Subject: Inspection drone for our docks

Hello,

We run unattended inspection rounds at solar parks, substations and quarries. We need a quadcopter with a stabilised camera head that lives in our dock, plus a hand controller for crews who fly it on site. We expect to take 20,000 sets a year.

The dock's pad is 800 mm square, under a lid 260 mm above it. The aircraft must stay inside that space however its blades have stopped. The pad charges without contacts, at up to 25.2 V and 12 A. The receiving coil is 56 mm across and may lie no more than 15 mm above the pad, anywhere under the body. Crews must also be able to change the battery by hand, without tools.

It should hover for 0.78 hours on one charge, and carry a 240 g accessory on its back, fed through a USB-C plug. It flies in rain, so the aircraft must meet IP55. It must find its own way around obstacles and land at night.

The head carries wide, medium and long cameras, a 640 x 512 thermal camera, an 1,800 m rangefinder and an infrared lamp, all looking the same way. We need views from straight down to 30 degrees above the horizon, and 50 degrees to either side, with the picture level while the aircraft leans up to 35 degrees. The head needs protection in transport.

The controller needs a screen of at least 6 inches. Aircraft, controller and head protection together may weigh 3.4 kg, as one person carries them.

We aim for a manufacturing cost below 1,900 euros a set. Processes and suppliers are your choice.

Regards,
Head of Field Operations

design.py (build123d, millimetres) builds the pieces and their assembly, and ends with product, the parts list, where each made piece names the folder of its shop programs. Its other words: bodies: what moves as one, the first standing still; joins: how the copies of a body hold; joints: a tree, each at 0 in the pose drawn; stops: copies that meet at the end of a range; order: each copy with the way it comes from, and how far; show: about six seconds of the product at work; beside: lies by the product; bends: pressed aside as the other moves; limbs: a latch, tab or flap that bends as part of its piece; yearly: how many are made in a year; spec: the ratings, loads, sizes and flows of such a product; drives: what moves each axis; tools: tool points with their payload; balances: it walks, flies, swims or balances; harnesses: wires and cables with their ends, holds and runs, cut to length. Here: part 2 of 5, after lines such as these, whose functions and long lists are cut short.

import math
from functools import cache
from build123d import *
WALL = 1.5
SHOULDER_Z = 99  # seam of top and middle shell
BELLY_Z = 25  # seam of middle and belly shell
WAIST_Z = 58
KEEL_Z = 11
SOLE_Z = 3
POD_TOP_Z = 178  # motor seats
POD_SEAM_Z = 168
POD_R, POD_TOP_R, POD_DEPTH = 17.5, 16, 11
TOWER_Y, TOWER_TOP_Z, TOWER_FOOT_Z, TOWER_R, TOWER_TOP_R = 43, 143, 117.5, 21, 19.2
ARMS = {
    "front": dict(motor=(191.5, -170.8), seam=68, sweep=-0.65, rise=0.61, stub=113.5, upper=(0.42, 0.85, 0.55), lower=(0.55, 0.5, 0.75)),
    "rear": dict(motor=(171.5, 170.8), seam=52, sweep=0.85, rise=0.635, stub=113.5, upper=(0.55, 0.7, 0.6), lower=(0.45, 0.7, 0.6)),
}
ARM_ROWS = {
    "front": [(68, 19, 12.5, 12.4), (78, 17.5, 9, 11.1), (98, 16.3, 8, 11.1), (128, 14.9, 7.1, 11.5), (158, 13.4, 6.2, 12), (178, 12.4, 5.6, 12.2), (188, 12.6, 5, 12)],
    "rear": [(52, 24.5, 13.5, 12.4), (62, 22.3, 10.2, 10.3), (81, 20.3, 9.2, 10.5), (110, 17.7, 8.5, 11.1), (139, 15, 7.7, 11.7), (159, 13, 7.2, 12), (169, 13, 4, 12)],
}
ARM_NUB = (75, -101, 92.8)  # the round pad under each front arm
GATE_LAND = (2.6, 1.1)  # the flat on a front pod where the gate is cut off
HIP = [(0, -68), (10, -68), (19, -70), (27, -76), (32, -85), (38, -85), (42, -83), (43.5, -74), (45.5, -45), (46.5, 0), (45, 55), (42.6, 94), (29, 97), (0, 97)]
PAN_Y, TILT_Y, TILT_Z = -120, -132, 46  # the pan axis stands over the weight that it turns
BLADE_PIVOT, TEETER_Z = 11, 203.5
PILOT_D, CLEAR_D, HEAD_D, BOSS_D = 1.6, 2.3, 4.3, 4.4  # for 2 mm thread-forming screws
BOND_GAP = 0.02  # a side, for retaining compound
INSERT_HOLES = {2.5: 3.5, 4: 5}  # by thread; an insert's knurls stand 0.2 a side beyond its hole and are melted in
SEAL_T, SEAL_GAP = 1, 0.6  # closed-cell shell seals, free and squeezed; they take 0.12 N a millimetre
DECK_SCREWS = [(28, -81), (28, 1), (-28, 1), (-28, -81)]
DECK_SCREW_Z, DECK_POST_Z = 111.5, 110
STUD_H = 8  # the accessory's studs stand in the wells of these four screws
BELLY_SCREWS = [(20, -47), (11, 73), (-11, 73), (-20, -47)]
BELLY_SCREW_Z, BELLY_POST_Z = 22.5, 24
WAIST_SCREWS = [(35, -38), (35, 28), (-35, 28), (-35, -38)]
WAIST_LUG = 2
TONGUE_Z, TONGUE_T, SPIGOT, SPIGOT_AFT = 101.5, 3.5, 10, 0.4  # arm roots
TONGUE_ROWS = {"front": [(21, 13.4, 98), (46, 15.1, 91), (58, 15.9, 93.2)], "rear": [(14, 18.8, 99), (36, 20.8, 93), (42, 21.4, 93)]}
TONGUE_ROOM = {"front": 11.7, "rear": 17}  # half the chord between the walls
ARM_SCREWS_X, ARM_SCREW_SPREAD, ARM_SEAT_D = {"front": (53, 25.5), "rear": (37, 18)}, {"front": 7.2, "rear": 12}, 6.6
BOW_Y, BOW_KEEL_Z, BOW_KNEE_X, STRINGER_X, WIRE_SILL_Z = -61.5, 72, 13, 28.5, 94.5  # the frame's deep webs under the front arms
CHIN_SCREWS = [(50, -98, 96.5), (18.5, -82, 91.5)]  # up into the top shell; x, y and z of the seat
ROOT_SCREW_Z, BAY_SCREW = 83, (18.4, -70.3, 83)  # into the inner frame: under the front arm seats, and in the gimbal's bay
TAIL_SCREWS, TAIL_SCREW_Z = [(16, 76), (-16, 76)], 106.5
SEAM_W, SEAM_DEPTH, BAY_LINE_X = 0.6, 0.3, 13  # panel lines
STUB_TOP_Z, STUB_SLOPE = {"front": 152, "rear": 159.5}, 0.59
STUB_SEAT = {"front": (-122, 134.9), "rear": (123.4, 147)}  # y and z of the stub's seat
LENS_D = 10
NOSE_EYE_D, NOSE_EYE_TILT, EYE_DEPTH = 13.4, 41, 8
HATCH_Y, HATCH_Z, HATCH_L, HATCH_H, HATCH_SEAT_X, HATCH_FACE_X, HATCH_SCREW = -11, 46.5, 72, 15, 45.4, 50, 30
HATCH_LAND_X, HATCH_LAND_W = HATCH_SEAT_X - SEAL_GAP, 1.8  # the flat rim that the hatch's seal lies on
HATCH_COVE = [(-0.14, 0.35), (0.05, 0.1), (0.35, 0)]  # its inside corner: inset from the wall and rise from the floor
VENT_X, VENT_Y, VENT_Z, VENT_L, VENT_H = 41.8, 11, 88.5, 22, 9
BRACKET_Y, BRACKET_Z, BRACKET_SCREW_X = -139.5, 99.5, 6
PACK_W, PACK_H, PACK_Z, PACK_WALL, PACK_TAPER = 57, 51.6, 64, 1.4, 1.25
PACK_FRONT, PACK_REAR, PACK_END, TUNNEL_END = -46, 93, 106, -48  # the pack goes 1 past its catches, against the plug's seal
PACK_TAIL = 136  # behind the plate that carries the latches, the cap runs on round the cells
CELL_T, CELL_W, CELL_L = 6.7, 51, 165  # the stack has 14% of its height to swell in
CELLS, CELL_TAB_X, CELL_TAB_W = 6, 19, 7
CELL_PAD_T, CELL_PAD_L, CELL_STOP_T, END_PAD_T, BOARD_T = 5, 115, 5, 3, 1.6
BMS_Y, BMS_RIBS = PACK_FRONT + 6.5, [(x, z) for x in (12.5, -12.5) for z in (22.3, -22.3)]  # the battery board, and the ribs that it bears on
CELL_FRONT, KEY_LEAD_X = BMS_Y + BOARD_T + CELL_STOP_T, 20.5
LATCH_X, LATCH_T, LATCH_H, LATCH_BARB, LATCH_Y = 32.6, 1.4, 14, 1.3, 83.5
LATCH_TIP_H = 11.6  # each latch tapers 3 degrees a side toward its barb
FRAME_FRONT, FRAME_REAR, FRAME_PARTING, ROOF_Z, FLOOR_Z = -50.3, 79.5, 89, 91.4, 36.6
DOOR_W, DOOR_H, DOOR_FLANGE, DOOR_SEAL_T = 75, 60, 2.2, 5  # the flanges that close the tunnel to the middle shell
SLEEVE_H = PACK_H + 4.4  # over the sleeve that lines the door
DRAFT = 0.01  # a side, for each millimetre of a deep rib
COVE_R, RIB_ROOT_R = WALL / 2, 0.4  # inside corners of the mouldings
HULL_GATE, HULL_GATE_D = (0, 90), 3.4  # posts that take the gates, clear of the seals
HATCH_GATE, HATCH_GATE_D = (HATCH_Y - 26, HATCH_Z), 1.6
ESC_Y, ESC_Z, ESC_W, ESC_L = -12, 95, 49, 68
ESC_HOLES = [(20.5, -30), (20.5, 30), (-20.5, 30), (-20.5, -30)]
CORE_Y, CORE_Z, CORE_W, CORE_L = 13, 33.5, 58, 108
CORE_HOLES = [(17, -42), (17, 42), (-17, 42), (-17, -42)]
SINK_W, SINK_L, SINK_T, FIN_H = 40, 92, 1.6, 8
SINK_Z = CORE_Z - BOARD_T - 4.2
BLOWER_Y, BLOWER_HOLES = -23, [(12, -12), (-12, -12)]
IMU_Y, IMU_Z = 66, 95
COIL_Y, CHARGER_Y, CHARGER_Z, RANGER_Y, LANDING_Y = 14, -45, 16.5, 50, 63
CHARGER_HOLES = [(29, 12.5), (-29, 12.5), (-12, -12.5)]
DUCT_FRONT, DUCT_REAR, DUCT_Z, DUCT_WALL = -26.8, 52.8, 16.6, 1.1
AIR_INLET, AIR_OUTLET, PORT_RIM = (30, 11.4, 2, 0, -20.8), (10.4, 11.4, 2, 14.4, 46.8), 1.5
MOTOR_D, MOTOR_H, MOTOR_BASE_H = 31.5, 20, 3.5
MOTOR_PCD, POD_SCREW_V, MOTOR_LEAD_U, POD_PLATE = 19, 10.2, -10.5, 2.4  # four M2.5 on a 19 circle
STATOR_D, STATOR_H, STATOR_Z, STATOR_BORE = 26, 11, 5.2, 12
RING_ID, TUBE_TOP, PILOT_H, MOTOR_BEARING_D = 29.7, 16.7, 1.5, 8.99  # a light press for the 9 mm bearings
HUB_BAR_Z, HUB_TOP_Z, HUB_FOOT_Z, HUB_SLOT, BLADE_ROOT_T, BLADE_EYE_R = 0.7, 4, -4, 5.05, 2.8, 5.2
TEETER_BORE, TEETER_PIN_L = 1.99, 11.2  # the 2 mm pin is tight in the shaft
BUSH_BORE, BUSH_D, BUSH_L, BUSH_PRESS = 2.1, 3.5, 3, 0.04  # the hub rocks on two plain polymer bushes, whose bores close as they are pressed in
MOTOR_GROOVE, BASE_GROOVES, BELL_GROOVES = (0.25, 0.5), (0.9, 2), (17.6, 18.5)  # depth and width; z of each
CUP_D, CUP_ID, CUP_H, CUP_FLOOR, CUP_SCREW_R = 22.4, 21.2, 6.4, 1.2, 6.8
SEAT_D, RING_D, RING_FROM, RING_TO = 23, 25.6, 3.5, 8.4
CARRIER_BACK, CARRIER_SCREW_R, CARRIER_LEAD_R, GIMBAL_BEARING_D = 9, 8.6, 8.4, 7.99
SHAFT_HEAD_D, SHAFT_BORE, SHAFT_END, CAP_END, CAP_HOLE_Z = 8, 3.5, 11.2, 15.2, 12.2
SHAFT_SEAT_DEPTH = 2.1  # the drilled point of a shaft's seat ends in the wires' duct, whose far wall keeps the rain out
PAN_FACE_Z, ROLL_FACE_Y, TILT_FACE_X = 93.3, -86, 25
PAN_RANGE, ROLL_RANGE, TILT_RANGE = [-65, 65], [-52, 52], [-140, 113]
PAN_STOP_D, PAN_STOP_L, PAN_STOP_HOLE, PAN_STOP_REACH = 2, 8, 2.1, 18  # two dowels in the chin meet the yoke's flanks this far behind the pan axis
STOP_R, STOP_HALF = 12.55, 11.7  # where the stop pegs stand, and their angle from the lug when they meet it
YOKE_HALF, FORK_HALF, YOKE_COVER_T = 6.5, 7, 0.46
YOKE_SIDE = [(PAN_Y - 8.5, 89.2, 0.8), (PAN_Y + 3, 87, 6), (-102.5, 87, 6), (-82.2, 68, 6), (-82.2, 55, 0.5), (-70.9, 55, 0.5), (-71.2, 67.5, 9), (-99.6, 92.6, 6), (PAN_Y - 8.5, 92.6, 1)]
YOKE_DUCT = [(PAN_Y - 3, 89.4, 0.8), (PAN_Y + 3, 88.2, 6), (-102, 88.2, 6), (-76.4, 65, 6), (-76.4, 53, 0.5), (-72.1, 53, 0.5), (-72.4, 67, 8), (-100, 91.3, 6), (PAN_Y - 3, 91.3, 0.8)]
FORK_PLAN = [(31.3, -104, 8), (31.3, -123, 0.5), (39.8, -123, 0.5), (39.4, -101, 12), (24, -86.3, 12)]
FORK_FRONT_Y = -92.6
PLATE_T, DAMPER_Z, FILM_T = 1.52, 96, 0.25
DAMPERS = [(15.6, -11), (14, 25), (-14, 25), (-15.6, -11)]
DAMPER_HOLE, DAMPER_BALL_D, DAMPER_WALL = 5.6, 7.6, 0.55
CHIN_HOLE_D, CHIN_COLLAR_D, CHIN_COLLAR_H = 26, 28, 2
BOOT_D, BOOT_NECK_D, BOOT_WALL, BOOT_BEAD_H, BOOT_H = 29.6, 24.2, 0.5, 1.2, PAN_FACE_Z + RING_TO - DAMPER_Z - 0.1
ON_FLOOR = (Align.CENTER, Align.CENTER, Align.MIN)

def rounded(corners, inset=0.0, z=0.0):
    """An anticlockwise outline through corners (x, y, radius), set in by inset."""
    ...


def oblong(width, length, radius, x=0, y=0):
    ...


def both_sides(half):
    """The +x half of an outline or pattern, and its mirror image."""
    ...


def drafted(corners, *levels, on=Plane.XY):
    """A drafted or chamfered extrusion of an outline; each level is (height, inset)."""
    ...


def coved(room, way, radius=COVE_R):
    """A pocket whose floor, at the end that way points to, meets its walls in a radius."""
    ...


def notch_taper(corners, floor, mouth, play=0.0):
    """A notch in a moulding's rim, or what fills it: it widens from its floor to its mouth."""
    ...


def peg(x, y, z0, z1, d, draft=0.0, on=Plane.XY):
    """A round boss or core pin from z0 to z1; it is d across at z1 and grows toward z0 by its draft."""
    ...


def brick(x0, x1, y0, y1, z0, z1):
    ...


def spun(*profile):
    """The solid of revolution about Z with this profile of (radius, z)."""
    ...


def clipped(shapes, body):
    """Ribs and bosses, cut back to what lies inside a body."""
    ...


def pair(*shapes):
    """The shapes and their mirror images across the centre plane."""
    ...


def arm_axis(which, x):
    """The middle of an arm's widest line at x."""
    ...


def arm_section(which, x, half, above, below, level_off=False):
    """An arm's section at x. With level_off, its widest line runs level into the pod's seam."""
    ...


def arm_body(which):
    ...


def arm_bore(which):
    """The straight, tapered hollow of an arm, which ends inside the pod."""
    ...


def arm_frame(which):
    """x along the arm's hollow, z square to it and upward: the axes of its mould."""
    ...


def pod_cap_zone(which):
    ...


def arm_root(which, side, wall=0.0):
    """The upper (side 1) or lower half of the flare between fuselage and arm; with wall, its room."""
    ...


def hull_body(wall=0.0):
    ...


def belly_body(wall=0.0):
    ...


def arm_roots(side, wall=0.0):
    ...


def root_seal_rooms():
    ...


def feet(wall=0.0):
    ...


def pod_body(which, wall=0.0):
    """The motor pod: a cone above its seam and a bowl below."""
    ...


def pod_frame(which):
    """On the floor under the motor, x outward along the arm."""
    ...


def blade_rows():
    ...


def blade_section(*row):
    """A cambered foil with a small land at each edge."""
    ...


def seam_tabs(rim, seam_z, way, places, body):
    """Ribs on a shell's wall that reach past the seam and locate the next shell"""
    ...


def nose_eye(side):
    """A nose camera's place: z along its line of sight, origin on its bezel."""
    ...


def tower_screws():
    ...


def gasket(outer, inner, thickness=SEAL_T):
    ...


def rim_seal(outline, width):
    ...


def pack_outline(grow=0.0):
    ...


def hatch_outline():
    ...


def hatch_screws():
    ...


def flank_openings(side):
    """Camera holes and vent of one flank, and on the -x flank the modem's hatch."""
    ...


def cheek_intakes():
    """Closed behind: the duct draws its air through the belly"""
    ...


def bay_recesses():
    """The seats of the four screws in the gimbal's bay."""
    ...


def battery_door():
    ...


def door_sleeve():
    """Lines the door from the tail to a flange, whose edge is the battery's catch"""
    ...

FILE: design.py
def sleeve_roots(body, front, rear):
    """The corners that run across the sleeve's roof and floor, between two values of y."""
    edges = body.edges().filter_by_position(Axis.Y, front, rear)
    return [edge for edge in edges if all(abs(abs(end.Z - PACK_Z) - SLEEVE_H / 2) < 0.01 for end in edge.vertices()) and edge.length > 20]


def hatch_land():
    """A flat rim and two bosses that stand out of the curved flank."""
    outer, inner = (drafted(hatch_outline(), (-39, inset + lean), (-HATCH_LAND_X, inset), on=Plane.YZ) for inset, lean in ((0, -0.15), (HATCH_LAND_W, 0.15)))
    return outer.cut(inner).fuse(*(peg(y, z, -39, -HATCH_SEAT_X, BOSS_D, 1, on=Plane.YZ) for y, z in hatch_screws())).cut(hull_body(WALL / 2))


def pan_stops():
    """x and y of the dowels that end the pan; the first meets the flank that carries the yoke's cover."""
    flanks = YOKE_HALF + YOKE_COVER_T + PAN_STOP_D / 2, -YOKE_HALF - PAN_STOP_D / 2
    return [tuple((Pos(0, PAN_Y) * Rot(0, 0, end) * Pos(x, PAN_STOP_REACH)).position)[:2] for x, end in zip(flanks, PAN_RANGE)]


def chin_holes():
    return [peg(0, PAN_Y, DAMPER_Z + CHIN_COLLAR_H + 0.2, 90, CHIN_HOLE_D, 0.6), *(peg(x, PAN_Y + y, 97, 90, DAMPER_HOLE, 0.6) for x, y in DAMPERS),
            *(peg(x, y, 97, 90, PAN_STOP_HOLE) for x, y in pan_stops())]


def chin_seats():
    """x, y and z of each screw that goes up through the middle shell; the last lies in the gimbal's bay."""
    return [(*arm_screws("front")[0], ROOT_SCREW_Z), *CHIN_SCREWS]


def make_middle_shell():
    with BuildPart() as shell:
        add([hull_body(), *arm_roots(-1)])
        add([hull_body(WALL), *arm_roots(-1, WALL)], mode=Mode.SUBTRACT)
        add(brick(-80, 80, -160, 110, BELLY_Z + SEAL_GAP / 2, SHOULDER_Z - SEAL_GAP / 2), mode=Mode.INTERSECT)
        add(root_seal_rooms(), mode=Mode.SUBTRACT)
        # lugs for the inner frame, pads for the hatch and backs of the intakes
        lugs = [drafted(oblong(14, 7, 3, x + math.copysign(3.8, x), y), (WAIST_Z, 0), (WAIST_Z + WAIST_LUG, 0.05)) for x, y in WAIST_SCREWS]
        pads = [drafted(oblong(10, 5, 1, -42.5, y), (WAIST_Z, 0), (41, 0.3)) for y, _ in hatch_screws()]
        backs = pair(drafted(oblong(14, 8, 0.5, 37, -82.8), (WAIST_Z, -0.3), (BELLY_Z + 1.6, 0.05)))
        add(clipped([*lugs, *pads, *backs, door_sleeve()], hull_body(WALL / 2)))
        add([hatch_land(), peg(*HULL_GATE, FLOOR_Z, BELLY_Z + SEAL_GAP / 2, HULL_GATE_D, 1)])
        x, y, z = BAY_SCREW
        add(pair(*clipped([drafted(oblong(7, 10, 1.4, x, y + WALL - 5), (z - 10, -10 * DRAFT), (z + 3.5, 3.5 * DRAFT))], hull_body(WALL / 2))))
        for (x, y, z), body in zip(chin_seats(), (arm_root("front", -1, WALL / 2), arm_root("front", -1, WALL / 2), hull_body(WALL / 2))):
            add(pair(*clipped([peg(x, y, z - 14, z + WALL, 6.6, 0.6)], body)))
            add(pair(peg(x, y, z, z + WALL, CLEAR_D)), mode=Mode.SUBTRACT)
        add(pair(*(peg(x, y, z - 14, z, HEAD_D, 0.6) for x, y, z in chin_seats()[:2])), mode=Mode.SUBTRACT)
        add([peg(x, y, WAIST_Z, WAIST_Z + WAIST_LUG, CLEAR_D) for x, y in WAIST_SCREWS], mode=Mode.SUBTRACT)
        seats = peg(0, PAN_Y, 92, DAMPER_Z, BOOT_D, 2).fuse(*(peg(x, PAN_Y + y, 92, DAMPER_Z, DAMPER_BALL_D + 0.8, 2) for x, y in DAMPERS))
        add(clipped([*seats.solids(), *(peg(x, y, 91, DAMPER_Z, PAN_STOP_HOLE + 2 * WALL, 2) for x, y in pan_stops())], hull_body(WALL / 2)))
        add(peg(0, PAN_Y, DAMPER_Z - 0.5, DAMPER_Z + CHIN_COLLAR_H, CHIN_COLLAR_D, 1))
        add([peg(x, BRACKET_Y, 94.8, BRACKET_Z, BOSS_D, 1) for x in (BRACKET_SCREW_X, -BRACKET_SCREW_X)])
        add([peg(x, BRACKET_Y, BRACKET_Z, 95.2, PILOT_D, 0.5) for x in (BRACKET_SCREW_X, -BRACKET_SCREW_X)], mode=Mode.SUBTRACT)
        add([*chin_holes(), *cheek_intakes(), *bay_recesses(), *battery_door(), *flank_openings(1), *flank_openings(-1)], mode=Mode.SUBTRACT)
        add(pair(brick(BAY_LINE_X - SEAM_W, BAY_LINE_X, -88, -60, BELLY_Z, DAMPER_Z).cut(hull_body(SEAM_DEPTH))), mode=Mode.SUBTRACT)
        fillet(sleeve_roots(shell.part, LATCH_Y + 2 * DOOR_FLANGE, PACK_END), COVE_R)
    return shell.part


def belly_wells():
    return [peg(x, y, 5, BELLY_SCREW_Z, HEAD_D, 1) for x, y in BELLY_SCREWS]


def air_ports():
    width, length, corner, x, y = AIR_OUTLET
    return [AIR_INLET, AIR_OUTLET, (width, length, corner, -x, y)]


def make_belly_shell():
    floor = KEEL_Z + WALL
    with BuildPart() as shell:
        add([belly_body(), *feet()])
        add([belly_body(WALL), *(coved(foot, (0, 0, -1)) for foot in feet(WALL))], mode=Mode.SUBTRACT)
        split(bisect_by=Plane.XY.offset(BELLY_Z - SEAL_GAP / 2), keep=Keep.BOTTOM)
        add(seam_tabs(HIP, BELLY_Z - SEAL_GAP / 2, 1, (-36, 20), belly_body(WALL / 2)))
        add([peg(x, y, floor - 0.6, BELLY_POST_Z, 6.7, 1) for x, y in BELLY_SCREWS])
        add([peg(x, CHARGER_Y + y, floor - 0.5, CHARGER_Z, BOSS_D, 1) for x, y in CHARGER_HOLES])
        add([drafted(oblong(*port), (floor - 0.5, -0.06), (DUCT_Z - SEAL_GAP, 0)) for port in air_ports()])
        fillet(shell.edges(Select.NEW), RIB_ROOT_R)
        add([coved(drafted(oblong(*port), (floor, PORT_RIM + 0.06), (DUCT_Z, PORT_RIM)), (0, 0, -1), RIB_ROOT_R) for port in air_ports()], mode=Mode.SUBTRACT)
        add(belly_wells(), mode=Mode.SUBTRACT)
        add([peg(x, y, 20, 26, CLEAR_D) for x, y in BELLY_SCREWS], mode=Mode.SUBTRACT)
        add([peg(x, CHARGER_Y + y, CHARGER_Z, floor - 0.4, PILOT_D, 0.5) for x, y in CHARGER_HOLES], mode=Mode.SUBTRACT)
        with BuildSketch(Plane.XY.offset(KEEL_Z - 1)):  # sensor windows, and the duct's slots, which also drain it
            with Locations((0, LANDING_Y)):
                Circle(LENS_D / 2 + 0.05)
            with Locations((0, RANGER_Y)):
                SlotOverall(14.1, 6.1)
            for width, length, _, x, y in air_ports():
                with Locations((x, y)):
                    with GridLocations(3.9, 0, round((width - 3) / 3.9), 1):
                        RectangleRounded(2.8, length - 3.4, 0.6)
        extrude(amount=4, mode=Mode.SUBTRACT)
    return shell.part


def duct_body(wall=0.0):
    outline = oblong(SINK_W - 0.2, DUCT_REAR - DUCT_FRONT, 2.4, 0, (DUCT_FRONT + DUCT_REAR) / 2)
    return drafted(outline, (DUCT_Z + wall, wall + 0.12), (SINK_Z - SINK_T, wall))


def duct_notch():
    """For the blower's lead, which is bedded in the duct's sealant."""
    return notch_taper(oblong(6, 2.6, 0.3, -SINK_W / 2, CORE_Y + BLOWER_Y + 6), SINK_Z - 5.2, SINK_Z)


def make_air_duct():
    """A tray that is bonded to the heat sink round blower and fins; a baffle parts inlet from outlets"""
    top, mouth = SINK_Z - SINK_T, CORE_Y + BLOWER_Y + 11
    with BuildPart() as duct:
        add(duct_body())
        for room in duct_body(DUCT_WALL).cut(drafted(oblong(SINK_W, 1, 0.3, 0, mouth), (DUCT_Z + 0.5, -0.1), (top, 0))).solids():
            corners = [edge for edge in room.edges() if abs(edge.center().Y - mouth) < 1 and abs((edge % 0.5).Z) > 0.9]
            add(coved(room.fillet(COVE_R, corners), (0, 0, -1), DUCT_WALL / 2), mode=Mode.SUBTRACT)
        add([drafted(oblong(30.3, 4, 0.3, 0, mouth), (top - 5.15, 0), (top + 1, -0.1)), duct_notch()], mode=Mode.SUBTRACT)
        add([drafted(oblong(*port), (DUCT_Z - 1, PORT_RIM), (DUCT_Z + 2, PORT_RIM)) for port in air_ports()], mode=Mode.SUBTRACT)
    return duct.part


def make_inlet_seal():
    return rim_seal(oblong(*AIR_INLET[:3]), PORT_RIM)


def make_outlet_seal():
    return rim_seal(oblong(*AIR_OUTLET[:3]), PORT_RIM)


def make_foot_pad():
    with BuildPart() as pad:
        with BuildSketch():
            RectangleRounded(8.6, 14.6, 3)
        extrude(amount=SOLE_Z)
    return pad.part


def web(a, b, top, thick=2.4, keel=None, rake=0.0):
    """A drafted rib of the inner frame from a to b; with a keel it reaches below the parting, cut back by rake at a."""
    a, b = Vector(*a), Vector(*b)
    length, swell = (b - a).length + 1, DRAFT * (top - FRAME_PARTING)
    rings = [rounded(oblong(length, thick, 0.6), -swell, FRAME_PARTING), rounded(oblong(length, thick, 0.6), 0, top)]
    if keel:
        rings.insert(0, rounded(oblong(length - rake, thick, 0.6, rake / 2), DRAFT * (FRAME_PARTING - keel) - swell, keel))
    return Plane((a + b) / 2, x_dir=b - a, z_dir=(0, 0, 1)).location * Solid.make_loft(rings, ruled=True)


def cross_wall(front, rear, parting, drafts=(DRAFT, DRAFT)):
    """All that lies between two values of y at a mould's parting, and between the drafted faces above and below it."""
    ahead, behind = ([(-100, y + lean * abs(dz), parting + dz) for dz in (-60, 0, 60)] for y, lean in ((front, drafts[0]), (rear, -drafts[1])))
    return Solid.extrude(Face(Wire.make_polygon([*ahead, *behind[::-1]])), (200, 0, 0))


def arm_screws(which):
    """The outer pair, then the inner; the leading screw of each comes first."""
    return [(x, arm_axis(which, x).Y + SPIGOT_AFT + end * ARM_SCREW_SPREAD[which]) for x in ARM_SCREWS_X[which] for end in (-1, 1)]


def battery_tunnel():
    return coved(drafted(pack_outline(0.3), (-PACK_REAR, 0), (-TUNNEL_END, PACK_TAPER), on=Plane.XZ), (0, -1, 0), 1)


def socket_window():
    return drafted(oblong(24.2, 8.2, 1, 0, PACK_Z), (-PACK_FRONT - 3, 0), (1 - FRAME_FRONT, 0), on=Plane.XZ)


def arm_webs():
    """Each pair of arms is tied across by two beams; stringers carry the front pair back into the tunnel's sides."""
    top = TONGUE_Z - 0.3
    lead_out, trail_out, lead_in, trail_in = arm_screws("front")
    bow = [web(lead_out, (BOW_KNEE_X, BOW_Y), top, 3, BOW_KEEL_Z + 2, 14), web(trail_out, trail_in, top, 3, BOW_KEEL_Z, 10),
           web((STRINGER_X, DECK_SCREWS[0][1]), (STRINGER_X, FRAME_FRONT), WIRE_SILL_Z, 2.6, WAIST_Z, 20)]
    beams = [web((STRINGER_X, BOW_Y), (-STRINGER_X, BOW_Y), WIRE_SILL_Z - 0.2, 3.4, BOW_KEEL_Z - 2), web((BOW_KNEE_X, BOW_Y), (-BOW_KNEE_X, BOW_Y), top - 0.2, 3)]
    lead_out, trail_out, lead_in, trail_in = arm_screws("rear")
    stern = [web(lead_out, lead_in, top, 3), web(trail_out, trail_in, top, 3), *(web((x, y), (STRINGER_X, y), ROOF_Z + 1, 2.4, WAIST_Z + 8, 6) for x, y in (lead_out, trail_out))]
    return [*pair(*bow, *stern), *beams]


def stern_beams():
    """They stand on the tunnel's roof, between the inner screws of the rear arms."""
    return [web((x, y), (-x, y), TONGUE_Z - 0.5, 3) for x, y in arm_screws("rear")[2:]]


def bay_screw_holes():
    """Where the drill enters the inner frame for the screws in the gimbal's bay."""
    x, y, z = BAY_SCREW
    return both_sides([(x, y + WALL, z)])


@cache
def frame_moulding():
    """The datum of the aircraft: battery tunnel, arm seats and the main boards' posts"""
    seats, root = both_sides([*arm_screws("front"), *arm_screws("rear")]), arm_screws("front")[0]
    half = PACK_W / 2 + 0.3
    section = both_sides([(half + 1.2, FLOOR_Z, 4.6), (half + 1.75, FRAME_PARTING, 1), (half, ROOF_Z, 1.5)])
    esc = [(x, ESC_Y + y) for x, y in ESC_HOLES]
    core = [(x, CORE_Y + y) for x, y in CORE_HOLES]
    posts = [*((x, y, DECK_POST_Z) for x, y in DECK_SCREWS), *((x, y, TAIL_SCREW_Z - WALL) for x, y in TAIL_SCREWS)]
    flange = both_sides([(DOOR_W / 2 - 0.3, PACK_Z - DOOR_H / 2, 5), (DOOR_W / 2 + 0.3, FRAME_PARTING, 0.5), (DOOR_W / 2 - 3, PACK_Z + DOOR_H / 2, 2)])
    bay_x, bay_y, bay_z = bay_screw_holes()[0]
    with BuildPart() as frame:
        add(drafted(section, (-FRAME_REAR, 0), (1 - FRAME_FRONT, 0.9), on=Plane.XZ))
        add(cross_wall(FRAME_FRONT - DRAFT * (FRAME_PARTING - PACK_Z - 6), 100, FRAME_PARTING), mode=Mode.INTERSECT)
        add(drafted(flange, (-FRAME_REAR, 0), (4 - FRAME_REAR, 0), on=Plane.XZ) & cross_wall(FRAME_REAR - DOOR_FLANGE, 100, FRAME_PARTING))
        fillet(frame.edges(Select.NEW).filter_by_position(Axis.Y, 0, FRAME_REAR - 1), COVE_R)
        add(stern_beams())
        fillet(frame.edges(Select.NEW), COVE_R)
        add(pair(web((27, FRAME_FRONT + 1), (27, 33), 93.5, 1.4)))
        fillet(frame.edges(Select.NEW), RIB_ROOT_R)
        add(arm_webs())
        add([peg(x, y, FRAME_PARTING, TONGUE_Z, ARM_SEAT_D, 0.6) for x, y in seats])
        add(pair(peg(*root, FRAME_PARTING, ROOT_SCREW_Z + WALL, BOSS_D, 1), drafted(oblong(BOSS_D, 4.2, 0.6, bay_x, bay_y + 2.1), (FRAME_PARTING, -0.09), (bay_z - 2.5, 0.03))))
        add([peg(x, y, FRAME_PARTING, z, BOSS_D, 0.6) for x, y, z in posts])
        add([peg(x, y, FRAME_PARTING, ESC_Z, BOSS_D, 1) for x, y in esc])
        add(drafted(oblong(18, 16, 2, 0, IMU_Y), (FRAME_PARTING, 0), (IMU_Z - 3, 0.1)))
        add([peg(x, y, FLOOR_Z + 2, CORE_Z, BOSS_D, 1) for x, y in core])
        add([peg(x, y, FLOOR_Z + 2, BELLY_POST_Z, BOSS_D, 0.6) for x, y in BELLY_SCREWS])
        add([peg(x, y, FRAME_PARTING, WAIST_Z + WAIST_LUG, BOSS_D, 0.6) for x, y in WAIST_SCREWS])
        add([drafted(oblong(6, 1.1, 0.3, math.copysign(31, x), y), (FRAME_PARTING, -0.3), (WAIST_Z + WAIST_LUG + 0.5, 0)) for x, y in WAIST_SCREWS])
        add([battery_tunnel(), socket_window()], mode=Mode.SUBTRACT)
        add([peg(x, y, TONGUE_Z, TONGUE_Z - 4, INSERT_HOLES[2.5]) for x, y in seats], mode=Mode.SUBTRACT)
        add([peg(x, y, TONGUE_Z - 3.9, ROOF_Z + 1.5, 3, 1) for x, y in seats], mode=Mode.SUBTRACT)
        add(pair(peg(*root, ROOT_SCREW_Z, ROOT_SCREW_Z + 8.4, PILOT_D - 0.1, 0.5)), mode=Mode.SUBTRACT)
        add([peg(x, y, z, z - 9, PILOT_D - 0.1, 0.5) for x, y, z in posts], mode=Mode.SUBTRACT)
        add([peg(x, y, ESC_Z, FRAME_PARTING - 1, PILOT_D, 0.5) for x, y in esc], mode=Mode.SUBTRACT)
        add([peg(x, y, CORE_Z, FLOOR_Z + 3.5, PILOT_D, 0.5) for x, y in core], mode=Mode.SUBTRACT)
        add([peg(x, y, BELLY_POST_Z, FLOOR_Z, PILOT_D - 0.1, 0.5) for x, y in BELLY_SCREWS], mode=Mode.SUBTRACT)
        add([peg(x, y, WAIST_Z + WAIST_LUG, WAIST_Z + 14, PILOT_D - 0.1, 0.5) for x, y in WAIST_SCREWS], mode=Mode.SUBTRACT)
        add([peg(x, y, FRAME_PARTING, WAIST_Z + 15.5, 2.2, 0.6) for x, y in WAIST_SCREWS], mode=Mode.SUBTRACT)
    return frame.part


def make_inner_frame():
    with BuildPart() as frame:
        add(frame_moulding())
        add([peg(x, z, 1 - y, -y - 6, PILOT_D, on=Plane.XZ) for x, y, z in bay_screw_holes()], mode=Mode.SUBTRACT)
    return frame.part


def make_door_seal():
    """Lies between the tunnel's flange and the middle shell's, and hugs the pack; the barbs lie in its two windows"""
    with BuildPart() as seal:
        with BuildSketch():
            RectangleRounded(DOOR_W, DOOR_H, 9)
            RectangleRounded(PACK_W - 0.9, PACK_H - 0.9, 3.2, mode=Mode.SUBTRACT)
            with Locations(*both_sides([(LATCH_X - 0.2, 0)])):
                RectangleRounded(3.6, LATCH_H + 1.5, 0.6, mode=Mode.SUBTRACT)
        extrude(amount=DOOR_SEAL_T)
    return seal.part


def make_plug_seal():
    """Keeps the battery's blades dry, and presses the pack back on its catches with about 20 N"""
    return gasket(rounded(oblong(34, 18, 5)), rounded(oblong(26, 10, 1.5)), END_PAD_T)


def make_imu_pad():
    """Soft mount of the inertial board"""
    return block(17, 15, 3, 2)


def make_tower_cap():
    height = TOWER_TOP_Z - TOWER_FOOT_Z
    with BuildPart() as cap:
        Cone(TOWER_R, TOWER_TOP_R, height, align=ON_FLOOR)
        fillet(cap.edges().sort_by(Axis.Z)[-1], 2.2)
        Cone(TOWER_R - WALL, TOWER_TOP_R - WALL + 0.1, height - WALL, align=ON_FLOOR, mode=Mode.SUBTRACT)
        add([peg(x, y, height - 1, 1, BOSS_D, 0.6) for x, y in tower_screws()])
        add([drafted(oblong(2, 1.4, 0.3, 2.6), (height - 8, -0.2), (1, 0), on=Plane((x, y, 0), x_dir=(x, y, 0), z_dir=(0, 0, 1))) & peg(0, 0, 0, height, 2 * TOWER_TOP_R - 1, 4) for x, y in tower_screws()])
        add([peg(x, y, 1, 17, PILOT_D - 0.2, 0.5) for x, y in tower_screws()], mode=Mode.SUBTRACT)
    return cap.part


def make_port_cover():
    with BuildPart() as cover:
        add(drafted(oblong(13, 20, 5.5), (0, 0), (1.4, 0.3), (2.3, 1.3)))
        with BuildSketch():  # sealing skirt
            SlotOverall(14.1, 8.1, rotation=90)
            SlotOverall(11.5, 5.5, rotation=90, mode=Mode.SUBTRACT)
        extrude(amount=-2)
    return cover.part


def make_accessory_stud():
    """Stands in a deck screw's well; spring wires in the accessory's base snap into its groove"""
    foot, bore = HEAD_D / 2 - 0.05, CLEAR_D / 2
    return turned((bore, 0), (foot, 0), (foot, 5), (3, 5), (3, 6), (2.4, 6), (2.4, 7), (3, 7), (3, 7.6), (2.6, STUD_H), (bore, STUD_H))


def hatch_body(wall=0.0):
    face = oblong(HATCH_L - 12, HATCH_H - 2.5, 3, HATCH_Y + 4.5, HATCH_Z)
    rim = oblong(HATCH_L - 1.2 * wall, HATCH_H, 4, HATCH_Y + 0.6 * wall, HATCH_Z)
    rings, floor = [rounded(rim, 1.3 * wall, -HATCH_SEAT_X), rounded(rim, 1.3 * wall + 0.03, -HATCH_SEAT_X - 1)], wall - HATCH_FACE_X
    if not wall:
        return Plane.YZ.location * Solid.make_loft([*rings, rounded(face, 0, floor)], ruled=True)
    cove = [rounded(face, wall + inset, floor + rise) for inset, rise in HATCH_COVE]
    return Plane.YZ.location * Solid.make_loft([*rings, cove[0]], ruled=True).fuse(Solid.make_loft(cove))


def make_modem_hatch():
    with BuildPart() as hatch:
        add(hatch_body())
        add(hatch_body(1.2), mode=Mode.SUBTRACT)
        add(peg(*HATCH_GATE, 0.9 - HATCH_FACE_X, -HATCH_SEAT_X, HATCH_GATE_D, 1, on=Plane.YZ))
        add([peg(y, z, 0.6 - HATCH_FACE_X, -HATCH_SEAT_X, 6.5, 1, on=Plane.YZ) for y, z in hatch_screws()])
        add([peg(y, z, -HATCH_FACE_X, -HATCH_SEAT_X - WALL, HEAD_D, 1, on=Plane.YZ) for y, z in hatch_screws()], mode=Mode.SUBTRACT)
        add([peg(y, z, -HATCH_FACE_X, -HATCH_SEAT_X, CLEAR_D, on=Plane.YZ) for y, z in hatch_screws()], mode=Mode.SUBTRACT)
    return hatch.part


def make_hatch_seal():
    return rim_seal(hatch_outline(), HATCH_LAND_W)


def grille(length, height, corner, slots, blank=0.0):
    with BuildPart() as plate:
        with BuildSketch():
            RectangleRounded(length, height, corner)
            with GridLocations((length - 3) / slots, 0, slots, 1):
                RectangleRounded((length - 3) / slots - 1.3, height - 2.6, 0.4, mode=Mode.SUBTRACT)
            if blank:
                Rectangle(blank, height)
        extrude(amount=WALL)
    return plate.part


def make_vent_grille():
    return grille(VENT_L, VENT_H, 2, 7)


def make_lamp_lens():
    """z = 0 on the inner face of the wall that it shines through."""
    with BuildPart() as lens:
        add(spun((0, 1.1), (3.7, 1.1), (4, -1), (6, -1), (6, 0), (LENS_D / 2, 0), (LENS_D / 2, 3), (0, 3)))
        fillet(lens.edges().sort_by(Axis.Z)[-1], 1.5)
    return lens.part


def make_vision_bracket():
    """Carries both nose cameras at a fixed distance"""
    back = nose_eye(1) * Pos(0, 0, -EYE_DEPTH)
    x, y, _ = back.position
    bar = both_sides([(18.5, BRACKET_Y - 3, 2), (20.2, -137, 1), (23.2, -135.5, 1), (23.2, y + 3, 0.8), (20, y + 3, 0.8), (20, -133.5, 1), (17, BRACKET_Y + 3.2, 1)])
    with BuildPart() as bracket:
        add(drafted(bar, (BRACKET_Z, 0), (BRACKET_Z + WALL, 0.06)))
        add(pair(Solid.make_loft([rounded(oblong(2.6, width, 0.6, leg_x, y - 0.4), 0, z) for leg_x, width, z in ((22, 6.4, BRACKET_Z + 0.5), (22.4, 6, 95))], ruled=True)))
        shelf = drafted(oblong(13, 5.4, 0.8, x - 2.4, y - 0.4), (95, 0), (103, 0.3))
        add(pair(shelf.cut(back * brick(-20, 20, -20, 20, 0, 20))))
        with Locations((BRACKET_SCREW_X, BRACKET_Y, BRACKET_Z), (-BRACKET_SCREW_X, BRACKET_Y, BRACKET_Z)):
            Cylinder(1.25, 6, mode=Mode.SUBTRACT)
    return bracket.part


# ======================================================================== Arms
def stub_seat(which):
    return Plane((ARMS[which]["stub"], *STUB_SEAT[which]), x_dir=(1, 0, STUB_SLOPE), z_dir=(-STUB_SLOPE, 0, 1))


def stub_hole(which):
    return peg(0, 0, 3, -6, 6.5, 1, on=Plane(stub_seat(which).origin - Vector(0, 0, 0.7), z_dir=arm_frame(which).z_dir))


def pod_pocket(which):
    rings = [(0, 14, 161), (0, 15.9, POD_SEAM_Z + 0.5), (-1.2, 13.3, POD_TOP_Z - POD_PLATE)]
    return pod_frame(which).location * Solid.make_loft([Wire.make_circle(r, Plane((u, 0, z))) for u, r, z in rings], ruled=True)


def pod_dimple(which):
    """The round recess in a pod's outer side."""
    return peg(0, 0, 4, -0.9, 2.6, 3, on=Plane(pod_frame(which).from_local_coords(((POD_R + POD_TOP_R) / 2, 0, (POD_SEAM_Z + POD_TOP_Z) / 2)), z_dir=arm_frame(which).x_dir))


def motor_screws():
    return [(MOTOR_PCD / 2 * math.cos(math.radians(a)), MOTOR_PCD / 2 * math.sin(math.radians(a))) for a in (45, 135, 225, 315)]


def arm_holes(which):
    """Holes drilled in one jig, which sets the motor square to the root: (point on the top face, diameter, depth)."""
    pod = [((0, 0), 12.1), ((MOTOR_LEAD_U, 0), 5), ((0, POD_SCREW_V), 2.2), ((0, -POD_SCREW_V), 2.2), *((at, 2.7) for at in motor_screws())]
    return [*((pod_frame(which).from_local_coords((*at, POD_TOP_Z)), d, POD_PLATE + 0.4) for at, d in pod), *((Vector(*at, TONGUE_Z + TONGUE_T), 2.7, TONGUE_T + 0.4) for at in arm_screws(which))]


def arm_tongue(which):
    """The channel that carries an arm's depth on to its four screws; the wires leave through it."""
    def section(x, half, low, high, corner, flare=0.0):
        y = arm_axis(which, x).Y + SPIGOT_AFT
        return Plane.YZ.location * rounded([(y + half + flare, low, 0.3), (y + half, high, corner), (y - half, high, corner), (y - half - flare, low, 0.3)], 0, x)

    rows, top = TONGUE_ROWS[which], TONGUE_Z + TONGUE_T
    end, half, low = rows[-1]
    fade = section(end + 6, half + 0.3, low + 6 * ARMS[which]["rise"], TONGUE_Z, 3.5)
    outside = Solid.make_loft([*(section(*row, top, 3.5) for row in rows), fade], ruled=True)
    return outside.cut(Solid.make_loft([section(x, TONGUE_ROOM[which], 86, TONGUE_Z, 1, 0.45) for x in (rows[0][0] - 1, end)], ruled=True))


@cache
def arm_moulding(which):
    seam, half, above, below = ARM_ROWS[which][0]
    with BuildPart() as arm:
        add(arm_body(which))
        add(drafted(oblong(12.2, 9, 3.8), (-3, -2.2), (0, 0), on=stub_seat(which)))
        if which == "front":
            add(peg(0, 0, 1.6, -1, 4.4, 12, on=Plane(ARM_NUB, z_dir=arm_frame(which).z_dir)))
            add(pod_frame(which).location * brick(-GATE_LAND[0] / 2, GATE_LAND[0] / 2, POD_R - 1, POD_R, POD_SEAM_Z, POD_SEAM_Z + GATE_LAND[1]))
        # spigot and channel
        add(Pos(0, SPIGOT_AFT, 0) * Solid.make_loft([arm_section(which, x, half - 2.4 - less, above - 2.1 - less, below - 2.2 - less / 2) for x, less in ((seam - SPIGOT, 0.6), (seam + 1, 0))], ruled=True))
        add(arm_tongue(which))
        add(pod_cap_zone(which), mode=Mode.SUBTRACT)
        add(arm_bore(which), mode=Mode.SUBTRACT)
        add([pod_pocket(which), stub_hole(which), pod_dimple(which)], mode=Mode.SUBTRACT)
    return arm.part

@cache
def left_arm(which):
    with BuildPart() as arm:
        add(arm_moulding(which))
        add([peg(at.X, at.Y, at.Z + 1, at.Z - depth, d) for at, d, depth in arm_holes(which)], mode=Mode.SUBTRACT)
    return arm.part


def mirrored(shape, plane=Plane.YZ):
    with BuildPart() as piece:
        mirror(shape, about=plane)
    return piece.part


def make_front_left_arm():
    return left_arm("front")


def make_rear_left_arm():
    return left_arm("rear")


def make_front_right_arm():
    return mirrored(left_arm("front"))


def make_rear_right_arm():
    return mirrored(left_arm("rear"))


def pod_wells(which):
    return [peg(0, v, 150, POD_TOP_Z - POD_PLATE - 2.6, HEAD_D, 0.8, on=pod_frame(which)) for v in (POD_SCREW_V, -POD_SCREW_V)]


@cache
def left_pod_cap(which):
    on = pod_frame(which)
    with BuildPart() as cap:
        add(arm_body(which))
        add(pod_cap_zone(which), mode=Mode.INTERSECT)
        add([pod_body(which, WALL), arm_bore(which)], mode=Mode.SUBTRACT)
        add([peg(0, v, 155, POD_TOP_Z - POD_PLATE, 5.9, 1.6, on=on) & pod_body(which, WALL / 2) for v in (POD_SCREW_V, -POD_SCREW_V)])
        add(pod_wells(which), mode=Mode.SUBTRACT)
        add([peg(0, v, POD_SEAM_Z, POD_TOP_Z, CLEAR_D, on=on) for v in (POD_SCREW_V, -POD_SCREW_V)], mode=Mode.SUBTRACT)
        add(peg(0, 0, 150, 160, LENS_D + 0.1, on=on), mode=Mode.SUBTRACT)
    return cap.part


def make_front_left_pod_cap():
    return left_pod_cap("front")


def make_rear_left_pod_cap():
    return left_pod_cap("rear")


def make_front_right_pod_cap():
    return mirrored(left_pod_cap("front"))


def make_rear_right_pod_cap():
    return mirrored(left_pod_cap("rear"))


STUB_FOOT = Plane((0, 0, 0), x_dir=(1, 0, STUB_SLOPE), z_dir=(-STUB_SLOPE, 0, 1))


def stub(which):
    """The upright antenna housing; its origin is the middle of its sloping seat."""
    height = STUB_TOP_Z[which] - STUB_SEAT[which][1]
    with BuildPart() as housing:
        add(drafted(oblong(10.6, 9, 3.9), (-4, 0), (height - 1, 1.9), (height, 2.7)))
        split(bisect_by=STUB_FOOT, keep=Keep.TOP)
        add(peg(0, 0, 3, -4, 5.3, 1))
        split(bisect_by=STUB_FOOT.offset(-1.2), keep=Keep.TOP)
        add(peg(0, 0, -5, height - 1.3, 3.02, 0.5), mode=Mode.SUBTRACT)
    return housing.part


def make_front_stub():
    return stub("front")


def make_rear_stub():
    return stub("rear")


# ======================================================================== Battery
def make_battery_case():
    with BuildPart() as case:
        add(drafted(pack_outline(), (-PACK_REAR, 0), (-PACK_FRONT, PACK_TAPER), on=Plane.XZ))
        add(coved(drafted(pack_outline(-PACK_WALL), (-PACK_REAR, 0), (-PACK_FRONT - PACK_WALL, PACK_TAPER), on=Plane.XZ), (0, -1, 0)), mode=Mode.SUBTRACT)
        add([drafted(oblong(PACK_WALL, 3.2, 0.4, x, PACK_Z + z), (-PACK_FRONT - 0.6, -0.1), (-BMS_Y, 0), on=Plane.XZ) for x, z in BMS_RIBS])
        add(socket_window(), mode=Mode.SUBTRACT)
    return case.part


def make_cell_pad():
    """Soft foam over and under the stack, which gives as the cells swell."""
    return block(40, CELL_PAD_L, CELL_PAD_T, 3)


def make_cell_stop():
    """Between the tabs: it bears the stack on the board and the case's ribs."""
    return block(27, CELLS * CELL_T, CELL_STOP_T, 3)


def make_end_pad():
    return block(34, CELLS * CELL_T, END_PAD_T, 3)


def cell_pad_places():
    """Each pad lies midway between the stack and the case's tapered wall."""
    y, slope = CELL_FRONT + 5 + CELL_PAD_L / 2, PACK_TAPER / (PACK_REAR - PACK_FRONT)
    up = (CELLS * CELL_T / 2 + PACK_H / 2 - PACK_WALL - slope * (PACK_REAR - y)) / 2
    return [Pos(0, y, PACK_Z + side * up) * Rot(side * math.degrees(slope / 2), 0, 0) * Pos(0, 0, -CELL_PAD_T / 2) for side in (1, -1)]


def make_battery_cap():
    root, inner = PACK_END - WALL, LATCH_X - LATCH_T
    barb = [(inner + 0.2, LATCH_Y - 3), (LATCH_X - 0.3, LATCH_Y - 3), (LATCH_X + LATCH_BARB, LATCH_Y - 0.6), (LATCH_X + LATCH_BARB, LATCH_Y - 0.1), (inner + 0.17, LATCH_Y - 0.1)]
    with BuildPart() as cap:
        add(drafted(pack_outline(), (-PACK_REAR, 0), (-root, -0.2), on=Plane.XZ))
        add(drafted(oblong(2 * LATCH_X - 0.3, PACK_H + 0.6, 6, 0, PACK_Z), (-root, 0), (-PACK_END, 0.5), on=Plane.XZ))
        add(drafted(pack_outline(-0.9), (0.5 - PACK_END, 0), (-PACK_TAIL, 0.4), on=Plane.XZ))
        add(drafted(pack_outline(-PACK_WALL - 0.05), (-PACK_REAR, 0), (1.2 - PACK_REAR, 0.1), on=Plane.XZ))
        room = oblong(PACK_W - 2 * PACK_WALL - 2, PACK_H - 2 * PACK_WALL - 2, 2.2, 0, PACK_Z)
        add(coved(drafted(room, (2 - PACK_REAR, 0), (WALL - PACK_TAIL, 0.4), on=Plane.XZ), (0, 1, 0)), mode=Mode.SUBTRACT)
        ends = [Plane.XZ.location * rounded(oblong(thick, high, 0.3, x - thick / 2, PACK_Z), 0, -y)
                for x, thick, high, y in ((LATCH_X, LATCH_T - 0.17, LATCH_TIP_H, LATCH_Y - 0.1), (LATCH_X - 0.17, LATCH_T, LATCH_H, root))]
        add(pair(Solid.make_loft(ends, ruled=True)))
        wall = PACK_W / 2 + 0.15  # the slot behind each latch ends in a half round
        fill = brick(wall, inner - 0.1, root - 1, root + 0.1, PACK_Z - LATCH_H / 2 + 0.4, PACK_Z + LATCH_H / 2 - 0.4)
        add(pair(fill.cut(peg((wall + inner - 0.1) / 2, root - 1.3, 0, 2 * PACK_Z, inner - wall - 0.1))))
        with BuildSketch(Plane.XY.offset(PACK_Z)):
            Polygon(*barb, align=None)
            mirror(about=Plane.YZ)
        extrude(amount=LATCH_TIP_H / 2, both=True)
        add(peg(KEY_LEAD_X, PACK_Z, -PACK_TAIL, WALL - PACK_TAIL, 3, on=Plane.XZ), mode=Mode.SUBTRACT)
    return cap.part


# ======================================================================== Rotors
def turned(*profile):
    """A piece revolved about Z from its profile of (radius, z)."""
    with BuildPart() as piece:
        with BuildSketch(Plane.XZ):
            with BuildLine():
                Polyline(*profile, close=True)
            make_face()
        revolve()
    return piece.part


MOTOR_BASE_OUTSIDE = [(STATOR_BORE / 2 - 0.3, TUBE_TOP), (STATOR_BORE / 2, TUBE_TOP - 0.3), (STATOR_BORE / 2, STATOR_Z), (7, STATOR_Z), (7, MOTOR_BASE_H), (MOTOR_D / 2 - 0.5, MOTOR_BASE_H), (MOTOR_D / 2, MOTOR_BASE_H - 0.5), (MOTOR_D / 2, 0)]
MOTOR_BASE_PILOT = [(5.7, -PILOT_H), (6, 0.3 - PILOT_H), (6, 0)]
BELL_OUTSIDE = [(4.5, MOTOR_H + 1), (4.5, MOTOR_H), (MOTOR_D / 2 - 0.8, MOTOR_H), (MOTOR_D / 2, MOTOR_H - 0.8), (MOTOR_D / 2, 17.2)]
BELL_PILOT = [(RING_ID / 2 - 0.32, 16.2), (RING_ID / 2 - BOND_GAP, 16.5), (RING_ID / 2 - BOND_GAP, 17.2)]
BELL_RECESS_R, BELL_ROOF_Z, BELL_VENT_R, BELL_VENT_D, BELL_VENTS = 13.6, 18.2, 9.6, 5, 6
SHAFT_OUTSIDE = [(2.15, 29.3), (2.45, 29), (2.45, MOTOR_H + 1.2), (2.51, MOTOR_H + 1), (2.51, BELL_ROOF_Z), (2.8, BELL_ROOF_Z), (2.8, TUBE_TOP + 1)]
SHAFT_JOURNAL = [(1.7, -4.4), (2, -4.1), (2, TUBE_TOP + 1)]
CLIP_Z, CLIP_GROOVE = -PILOT_H - 1, (1.6, 0.65)  # DIN 6799 size 3.2


def motor_grooves(levels):
    depth, width = MOTOR_GROOVE
    return [tube(MOTOR_D + 1, MOTOR_D - 2 * depth, z, z + width) for z in levels]


def make_motor_base():
    with BuildPart() as base:
        add(turned(*MOTOR_BASE_OUTSIDE, *MOTOR_BASE_PILOT[::-1], (MOTOR_BEARING_D / 2, -PILOT_H), (MOTOR_BEARING_D / 2, TUBE_TOP)))
        add(motor_grooves(BASE_GROOVES), mode=Mode.SUBTRACT)
        with BuildSketch():
            with Locations(*motor_screws()):
                Circle(1.25)
            with Locations((0, POD_SCREW_V), (0, -POD_SCREW_V)):
                Circle(1)
            with Locations((MOTOR_LEAD_U, 0)):
                Circle(2.5)
        extrude(amount=MOTOR_BASE_H, mode=Mode.SUBTRACT)
    return base.part


def make_bell_cap():
    with BuildPart() as cap:
        add(turned(*BELL_OUTSIDE, *BELL_PILOT[::-1], (BELL_RECESS_R, BELL_PILOT[0][1]), (BELL_RECESS_R, BELL_ROOF_Z), (2.5, BELL_ROOF_Z), (2.5, MOTOR_H + 1)))
        add(motor_grooves(BELL_GROOVES), mode=Mode.SUBTRACT)
        with Locations((0, 0, MOTOR_H)):
            with PolarLocations(BELL_VENT_R, BELL_VENTS):  # cooling holes
                Hole(BELL_VENT_D / 2)
    return cap.part


def make_motor_shaft():
    radius, width = CLIP_GROOVE
    with BuildPart() as shaft:
        add(turned((0, SHAFT_OUTSIDE[0][1]), *SHAFT_OUTSIDE, SHAFT_JOURNAL[2], (2, CLIP_Z), (radius, CLIP_Z), (radius, CLIP_Z - width), (2, CLIP_Z - width), *SHAFT_JOURNAL[1::-1], (0, SHAFT_JOURNAL[0][1])))
        with Locations((0, 0, TEETER_Z - POD_TOP_Z)):
            Cylinder(TEETER_BORE / 2, 8, rotation=(90, 0, 0), mode=Mode.SUBTRACT)
    return shaft.part


def stator_stack(outer, bore, yoke, z, height, teeth, tooth):
    with BuildPart() as stack:
        with BuildSketch(Plane.XY.offset(z)):
            Circle(outer / 2)
            Circle(outer / 2 - 0.7, mode=Mode.SUBTRACT)
            with PolarLocations(outer / 2, teeth, 180 / teeth):
                Rectangle(3, 1.2, mode=Mode.SUBTRACT)
            with PolarLocations((outer + yoke) / 4 - 0.4, teeth):
                Rectangle((outer - yoke) / 2, tooth)
            Circle(yoke / 2)
            Circle(bore / 2 + BOND_GAP, mode=Mode.SUBTRACT)
        extrude(amount=height)
    return stack.part


def stator_windings(inner, outer, z, height, teeth, tooth, build):
    with BuildPart() as coils:
        with BuildSketch(Plane.YZ.offset(inner)):
            with Locations((0, z + height / 2)):
                RectangleRounded(tooth + 2 * build, height + 2 * build, build)
                Rectangle(tooth, height, mode=Mode.SUBTRACT)
        coil = extrude(amount=outer - inner, mode=Mode.PRIVATE)
        with PolarLocations(0, teeth):
            add(coil)
        add(spun((inner + 0.4, z - build + 0.1), (inner + 1.2, z - build + 0.1), (inner + 1.2, z - 0.1), (inner + 0.4, z - 0.1)))
    return coils.part


def make_motor_stack():
    return stator_stack(STATOR_D, STATOR_BORE, 15, STATOR_Z, STATOR_H, 12, 1.7)


def make_motor_windings():
    return stator_windings(7.7, 12, STATOR_Z, STATOR_H, 12, 1.7, 1.1)


def make_motor_rotor():
    with BuildPart() as ring:
        with BuildSketch(Plane.XY.offset(STATOR_Z - 0.2)):
            Circle(RING_ID / 2 + 0.1)
            Circle(STATOR_D / 2 + 0.3, mode=Mode.SUBTRACT)
            with PolarLocations(14, 14):
                Rectangle(4, 1.2, mode=Mode.SUBTRACT)
        extrude(amount=STATOR_H)
        add(tube(MOTOR_D, RING_ID, MOTOR_BASE_H + 0.5, BELL_PILOT[2][1]))
    return ring.part


def hub_casting():
    with BuildPart() as hub:
        add(drafted(oblong(2 * BLADE_PIVOT + 9, 9.4, 4.4), (HUB_BAR_Z, 0), (HUB_TOP_Z - 0.6, 0.15), (HUB_TOP_Z, 0.7)))
        add(drafted(oblong(10, 10.6, 2), (HUB_FOOT_Z, 0.25), (HUB_BAR_Z, 0), (HUB_TOP_Z - 0.7, 0.15)))
        slots = [rounded(oblong(length, width, 2), 0, z) for length, width, z in ((6.4, 5.7, HUB_FOOT_Z), (5.5, HUB_SLOT, HUB_BAR_Z), (6.3, 5.6, HUB_TOP_Z))]
        add(Solid.make_loft(slots, ruled=True), mode=Mode.SUBTRACT)
    return hub.part


def make_propeller_hub():
    with BuildPart() as hub:
        add(hub_casting())
        Cylinder(BUSH_D / 2, 14, rotation=(90, 0, 0), mode=Mode.SUBTRACT)
        with Locations((BLADE_PIVOT, 0, HUB_TOP_Z), (-BLADE_PIVOT, 0, HUB_TOP_Z)):
            Hole(1.5)
    return hub.part


BLADE_TOP_Z = HUB_BAR_Z - 0.4


@cache
def make_anticlockwise_blade():
    with BuildPart() as blade:
        add(Solid.make_loft([blade_section(*row) for row in blade_rows()]))
        with Locations((0, 0, BLADE_TOP_Z - BLADE_ROOT_T / 2)):
            Cylinder(BLADE_EYE_R, BLADE_ROOT_T, rotation=(0, 0, 180))
            Cylinder(2.1, BLADE_ROOT_T, mode=Mode.SUBTRACT)
    return blade.part


def make_clockwise_blade():
    return mirrored(make_anticlockwise_blade(), Plane.XZ)


# ======================================================================== Gimbal
PAN = Pos(0, PAN_Y, PAN_FACE_Z) * Rot(0, 0, 90)  # each motor's x points the way its cable arrives
ROLL = Plane((0, ROLL_FACE_Y, TILT_Z), x_dir=(0, 0, 1), z_dir=(0, 1, 0)).location
TILT = Plane((TILT_FACE_X, TILT_Y, TILT_Z), x_dir=(0, 1, 0), z_dir=(1, 0, 0)).location
IDLER = Plane((-TILT_FACE_X, TILT_Y, TILT_Z), x_dir=(0, 1, 0), z_dir=(-1, 0, 0)).location
HEAD = Plane((0, TILT_Y, TILT_Z), x_dir=(1, 0, 0), z_dir=(0, -1, 0)).location

CARRIER_OUTSIDE = [(4.7, 2.3), (5, 2.6), (5, 5.8), (5.6, 5.8), (5.6, 6.8), (SEAT_D / 2 - 0.32, 6.8), (SEAT_D / 2 - BOND_GAP, 7.1), (SEAT_D / 2 - BOND_GAP, RING_TO), (RING_D / 2 - 0.8, RING_TO), (RING_D / 2 - 0.8, CARRIER_BACK)]
HOLLOW_SHAFT_OUTSIDE = [(2.2, SHAFT_END), (2.495, SHAFT_END - 0.3), (2.495, 1.7), (3.015, 1.7), (3.015, 0), (SHAFT_HEAD_D / 2 - 0.02, 0), (SHAFT_HEAD_D / 2 - 0.02, -1.2)]
CAP_GROOVES, CAP_GROOVE = (9.6, 11.2, 12.8), (0.3, 0.8)
CAP_ID = RING_D - 1.55
CAP_CHAMFER = [(RING_D / 2 - 0.8, CAP_END), (RING_D / 2, CAP_END - 0.8)]
CAP_INSIDE = [(CAP_ID / 2, RING_TO), (CAP_ID / 2, CARRIER_BACK + 0.3), (CAP_ID / 2 - 0.4, CARRIER_BACK + 0.7), (CAP_ID / 2 - 0.4, CAP_END - 0.8)]


def cup_screws():
    return [(CUP_SCREW_R * math.cos(math.radians(a)), CUP_SCREW_R * math.sin(math.radians(a))) for a in (60, 180, 300)]


def carrier_screws():
    return [(CARRIER_SCREW_R * math.cos(math.radians(a)), CARRIER_SCREW_R * math.sin(math.radians(a))) for a in (45, 225, 135, 315)]


def make_stator_carrier():
    with BuildPart() as carrier:
        add(turned(*CARRIER_OUTSIDE, (GIMBAL_BEARING_D / 2, CARRIER_BACK), (GIMBAL_BEARING_D / 2, CARRIER_OUTSIDE[0][1])))
        with BuildSketch(Plane.XY.offset(CARRIER_BACK)):
            with Locations(*carrier_screws()):
                Circle(0.8)
            with Locations((-CARRIER_LEAD_R, 0)):
                Circle(1.5)
        extrude(amount=-3, mode=Mode.SUBTRACT)
    return carrier.part


def make_rotor_cup():
    with BuildPart() as cup:
        add(turned((3, 0), (CUP_D / 2, 0), (CUP_D / 2, CUP_H), (CUP_ID / 2, CUP_H), (CUP_ID / 2, CUP_FLOOR), (3, CUP_FLOOR)))
        with Locations(*cup_screws()):
            Cylinder(0.9, 4, mode=Mode.SUBTRACT)
    return cup.part


def make_hollow_shaft():
    return turned(*HOLLOW_SHAFT_OUTSIDE, (SHAFT_BORE / 2, HOLLOW_SHAFT_OUTSIDE[-1][1]), (SHAFT_BORE / 2, SHAFT_END))


def make_motor_cap():
    depth, width = CAP_GROOVE
    with BuildPart() as cap:
        add(turned((0, CAP_END), *CAP_CHAMFER, (RING_D / 2, RING_TO), *CAP_INSIDE, (0, CAP_INSIDE[-1][1])))
        add([tube(RING_D + 1, RING_D - 2 * depth, z, z + width) for z in CAP_GROOVES], mode=Mode.SUBTRACT)
        with Locations((RING_D / 2, 0, CAP_HOLE_Z)):  # cable entry
            Cylinder(SHAFT_BORE / 2, 5, rotation=(0, 90, 0), mode=Mode.SUBTRACT)
    return cap.part


def motor_ring(place):
    return place * spun((0, RING_FROM), (SEAT_D / 2 - 1, RING_FROM), (RING_D / 2, RING_FROM + 0.3), (RING_D / 2, RING_TO), (0, RING_TO))


def motor_room(place, stock=0.0):
    """The seat of a stator carrier and the room for its cap; a casting leaves stock in the seat."""
    return [place * peg(0, 0, RING_TO + 1, RING_FROM - 1, SEAT_D - 2 * stock, 2 if stock else 0), place * peg(0, 0, CAP_END + 3, RING_TO, RING_D + 0.3, 2)]


def rotor_seat(place):
    return place * spun((0, 0), (0, -2.1), (4, -2.1), (CUP_D / 2, -1.8), (CUP_D / 2, 0))


def rotor_seat_holes(place):
    seat = spun((0, 1), (SHAFT_HEAD_D / 2, 1), (SHAFT_HEAD_D / 2, -SHAFT_SEAT_DEPTH), (0, -SHAFT_SEAT_DEPTH - 0.3 * SHAFT_HEAD_D))
    return [place * seat, *(place * peg(x, y, 1, -2.8, 1.6) for x, y in cup_screws())]


def stop_lug(place):
    """A lug on a motor's ring; with two pegs on the driven link it keeps a hand from over-twisting the wires."""
    return place * brick(0.1 - RING_D / 2, 0.3 - SEAT_D / 2, -1.5, 1.5, 2, RING_FROM + 0.6)


def stop_pegs(place, ends):
    return [place * Rot(0, 0, 180 + way * STOP_HALF - end) * peg(STOP_R, 0, -1.3, RING_FROM - 0.3, 2, 2) for way, end in zip((1, -1), ends)]


def yoke_duct():
    return drafted(YOKE_DUCT, (-1.6, 0.3), (YOKE_HALF, -0.1), on=Plane.YZ)


def pan_yoke_casting():
    with BuildPart() as yoke:
        add(drafted(YOKE_SIDE, (-YOKE_HALF, 0.2), (0, 0), (YOKE_HALF, 0.2), on=Plane.YZ))
        add(yoke_duct(), mode=Mode.SUBTRACT)
        add([rotor_seat(PAN), motor_ring(ROLL), stop_lug(ROLL)])
        add(motor_room(ROLL, 0.5), mode=Mode.SUBTRACT)
    return yoke.part


def make_pan_yoke():
    with BuildPart() as yoke:
        add(pan_yoke_casting())
        add([motor_room(ROLL)[0], *rotor_seat_holes(PAN)], mode=Mode.SUBTRACT)
    return yoke.part


def fork_outline(end=FORK_PLAN[1][1], notch=()):
    return both_sides([(21.5, FORK_FRONT_Y, 8), *((x, max(y, end), r) for x, y, r in FORK_PLAN), *notch])


def fork_duct():
    plan = both_sides([(22.2, FORK_FRONT_Y + 1.2, 8), (34.4, -104, 8), (34.4, -125, 0.5), (38.6, -125, 0.5), (38.2, -101.6, 11), (23.6, ROLL_FACE_Y - 2, 11)])
    return drafted(plan, (TILT_Z + 2, 0.35), (TILT_Z - FORK_HALF, -0.05))


def fork_casting():
    with BuildPart() as fork:
        add(drafted(fork_outline(), (TILT_Z - FORK_HALF, 0.2), (TILT_Z, 0), (TILT_Z + FORK_HALF - 2.5, 0.15), (TILT_Z + FORK_HALF - 1.5, 1)))
        add(fork_duct(), mode=Mode.SUBTRACT)
        add([rotor_seat(ROLL), motor_ring(TILT), motor_ring(IDLER), stop_lug(IDLER), *stop_pegs(ROLL, ROLL_RANGE)])
        add([*motor_room(TILT, 0.5), *motor_room(IDLER, 0.5)], mode=Mode.SUBTRACT)
    return fork.part


def make_roll_fork():
    with BuildPart() as fork:
        add(fork_casting())
        add([motor_room(TILT)[0], motor_room(IDLER)[0], *rotor_seat_holes(ROLL)], mode=Mode.SUBTRACT)
    return fork.part


YOKE_COVER = [*((y, max(z, TILT_Z + RING_D / 2), r) for y, z, r in YOKE_SIDE[:7]), (-99.4, 92.2, 6), (PAN_Y + 9.6, 92.2, 0.5), (PAN_Y + 9.6, 91.1, 0.5), (YOKE_SIDE[0][0], 91.1, 0.8)]
FORK_COVER = fork_outline(TILT_Y + RING_D / 2, [(10.5, FORK_PLAN[-1][1], 0.6), (9, ROLL_FACE_Y - 2.2, 0.6)])
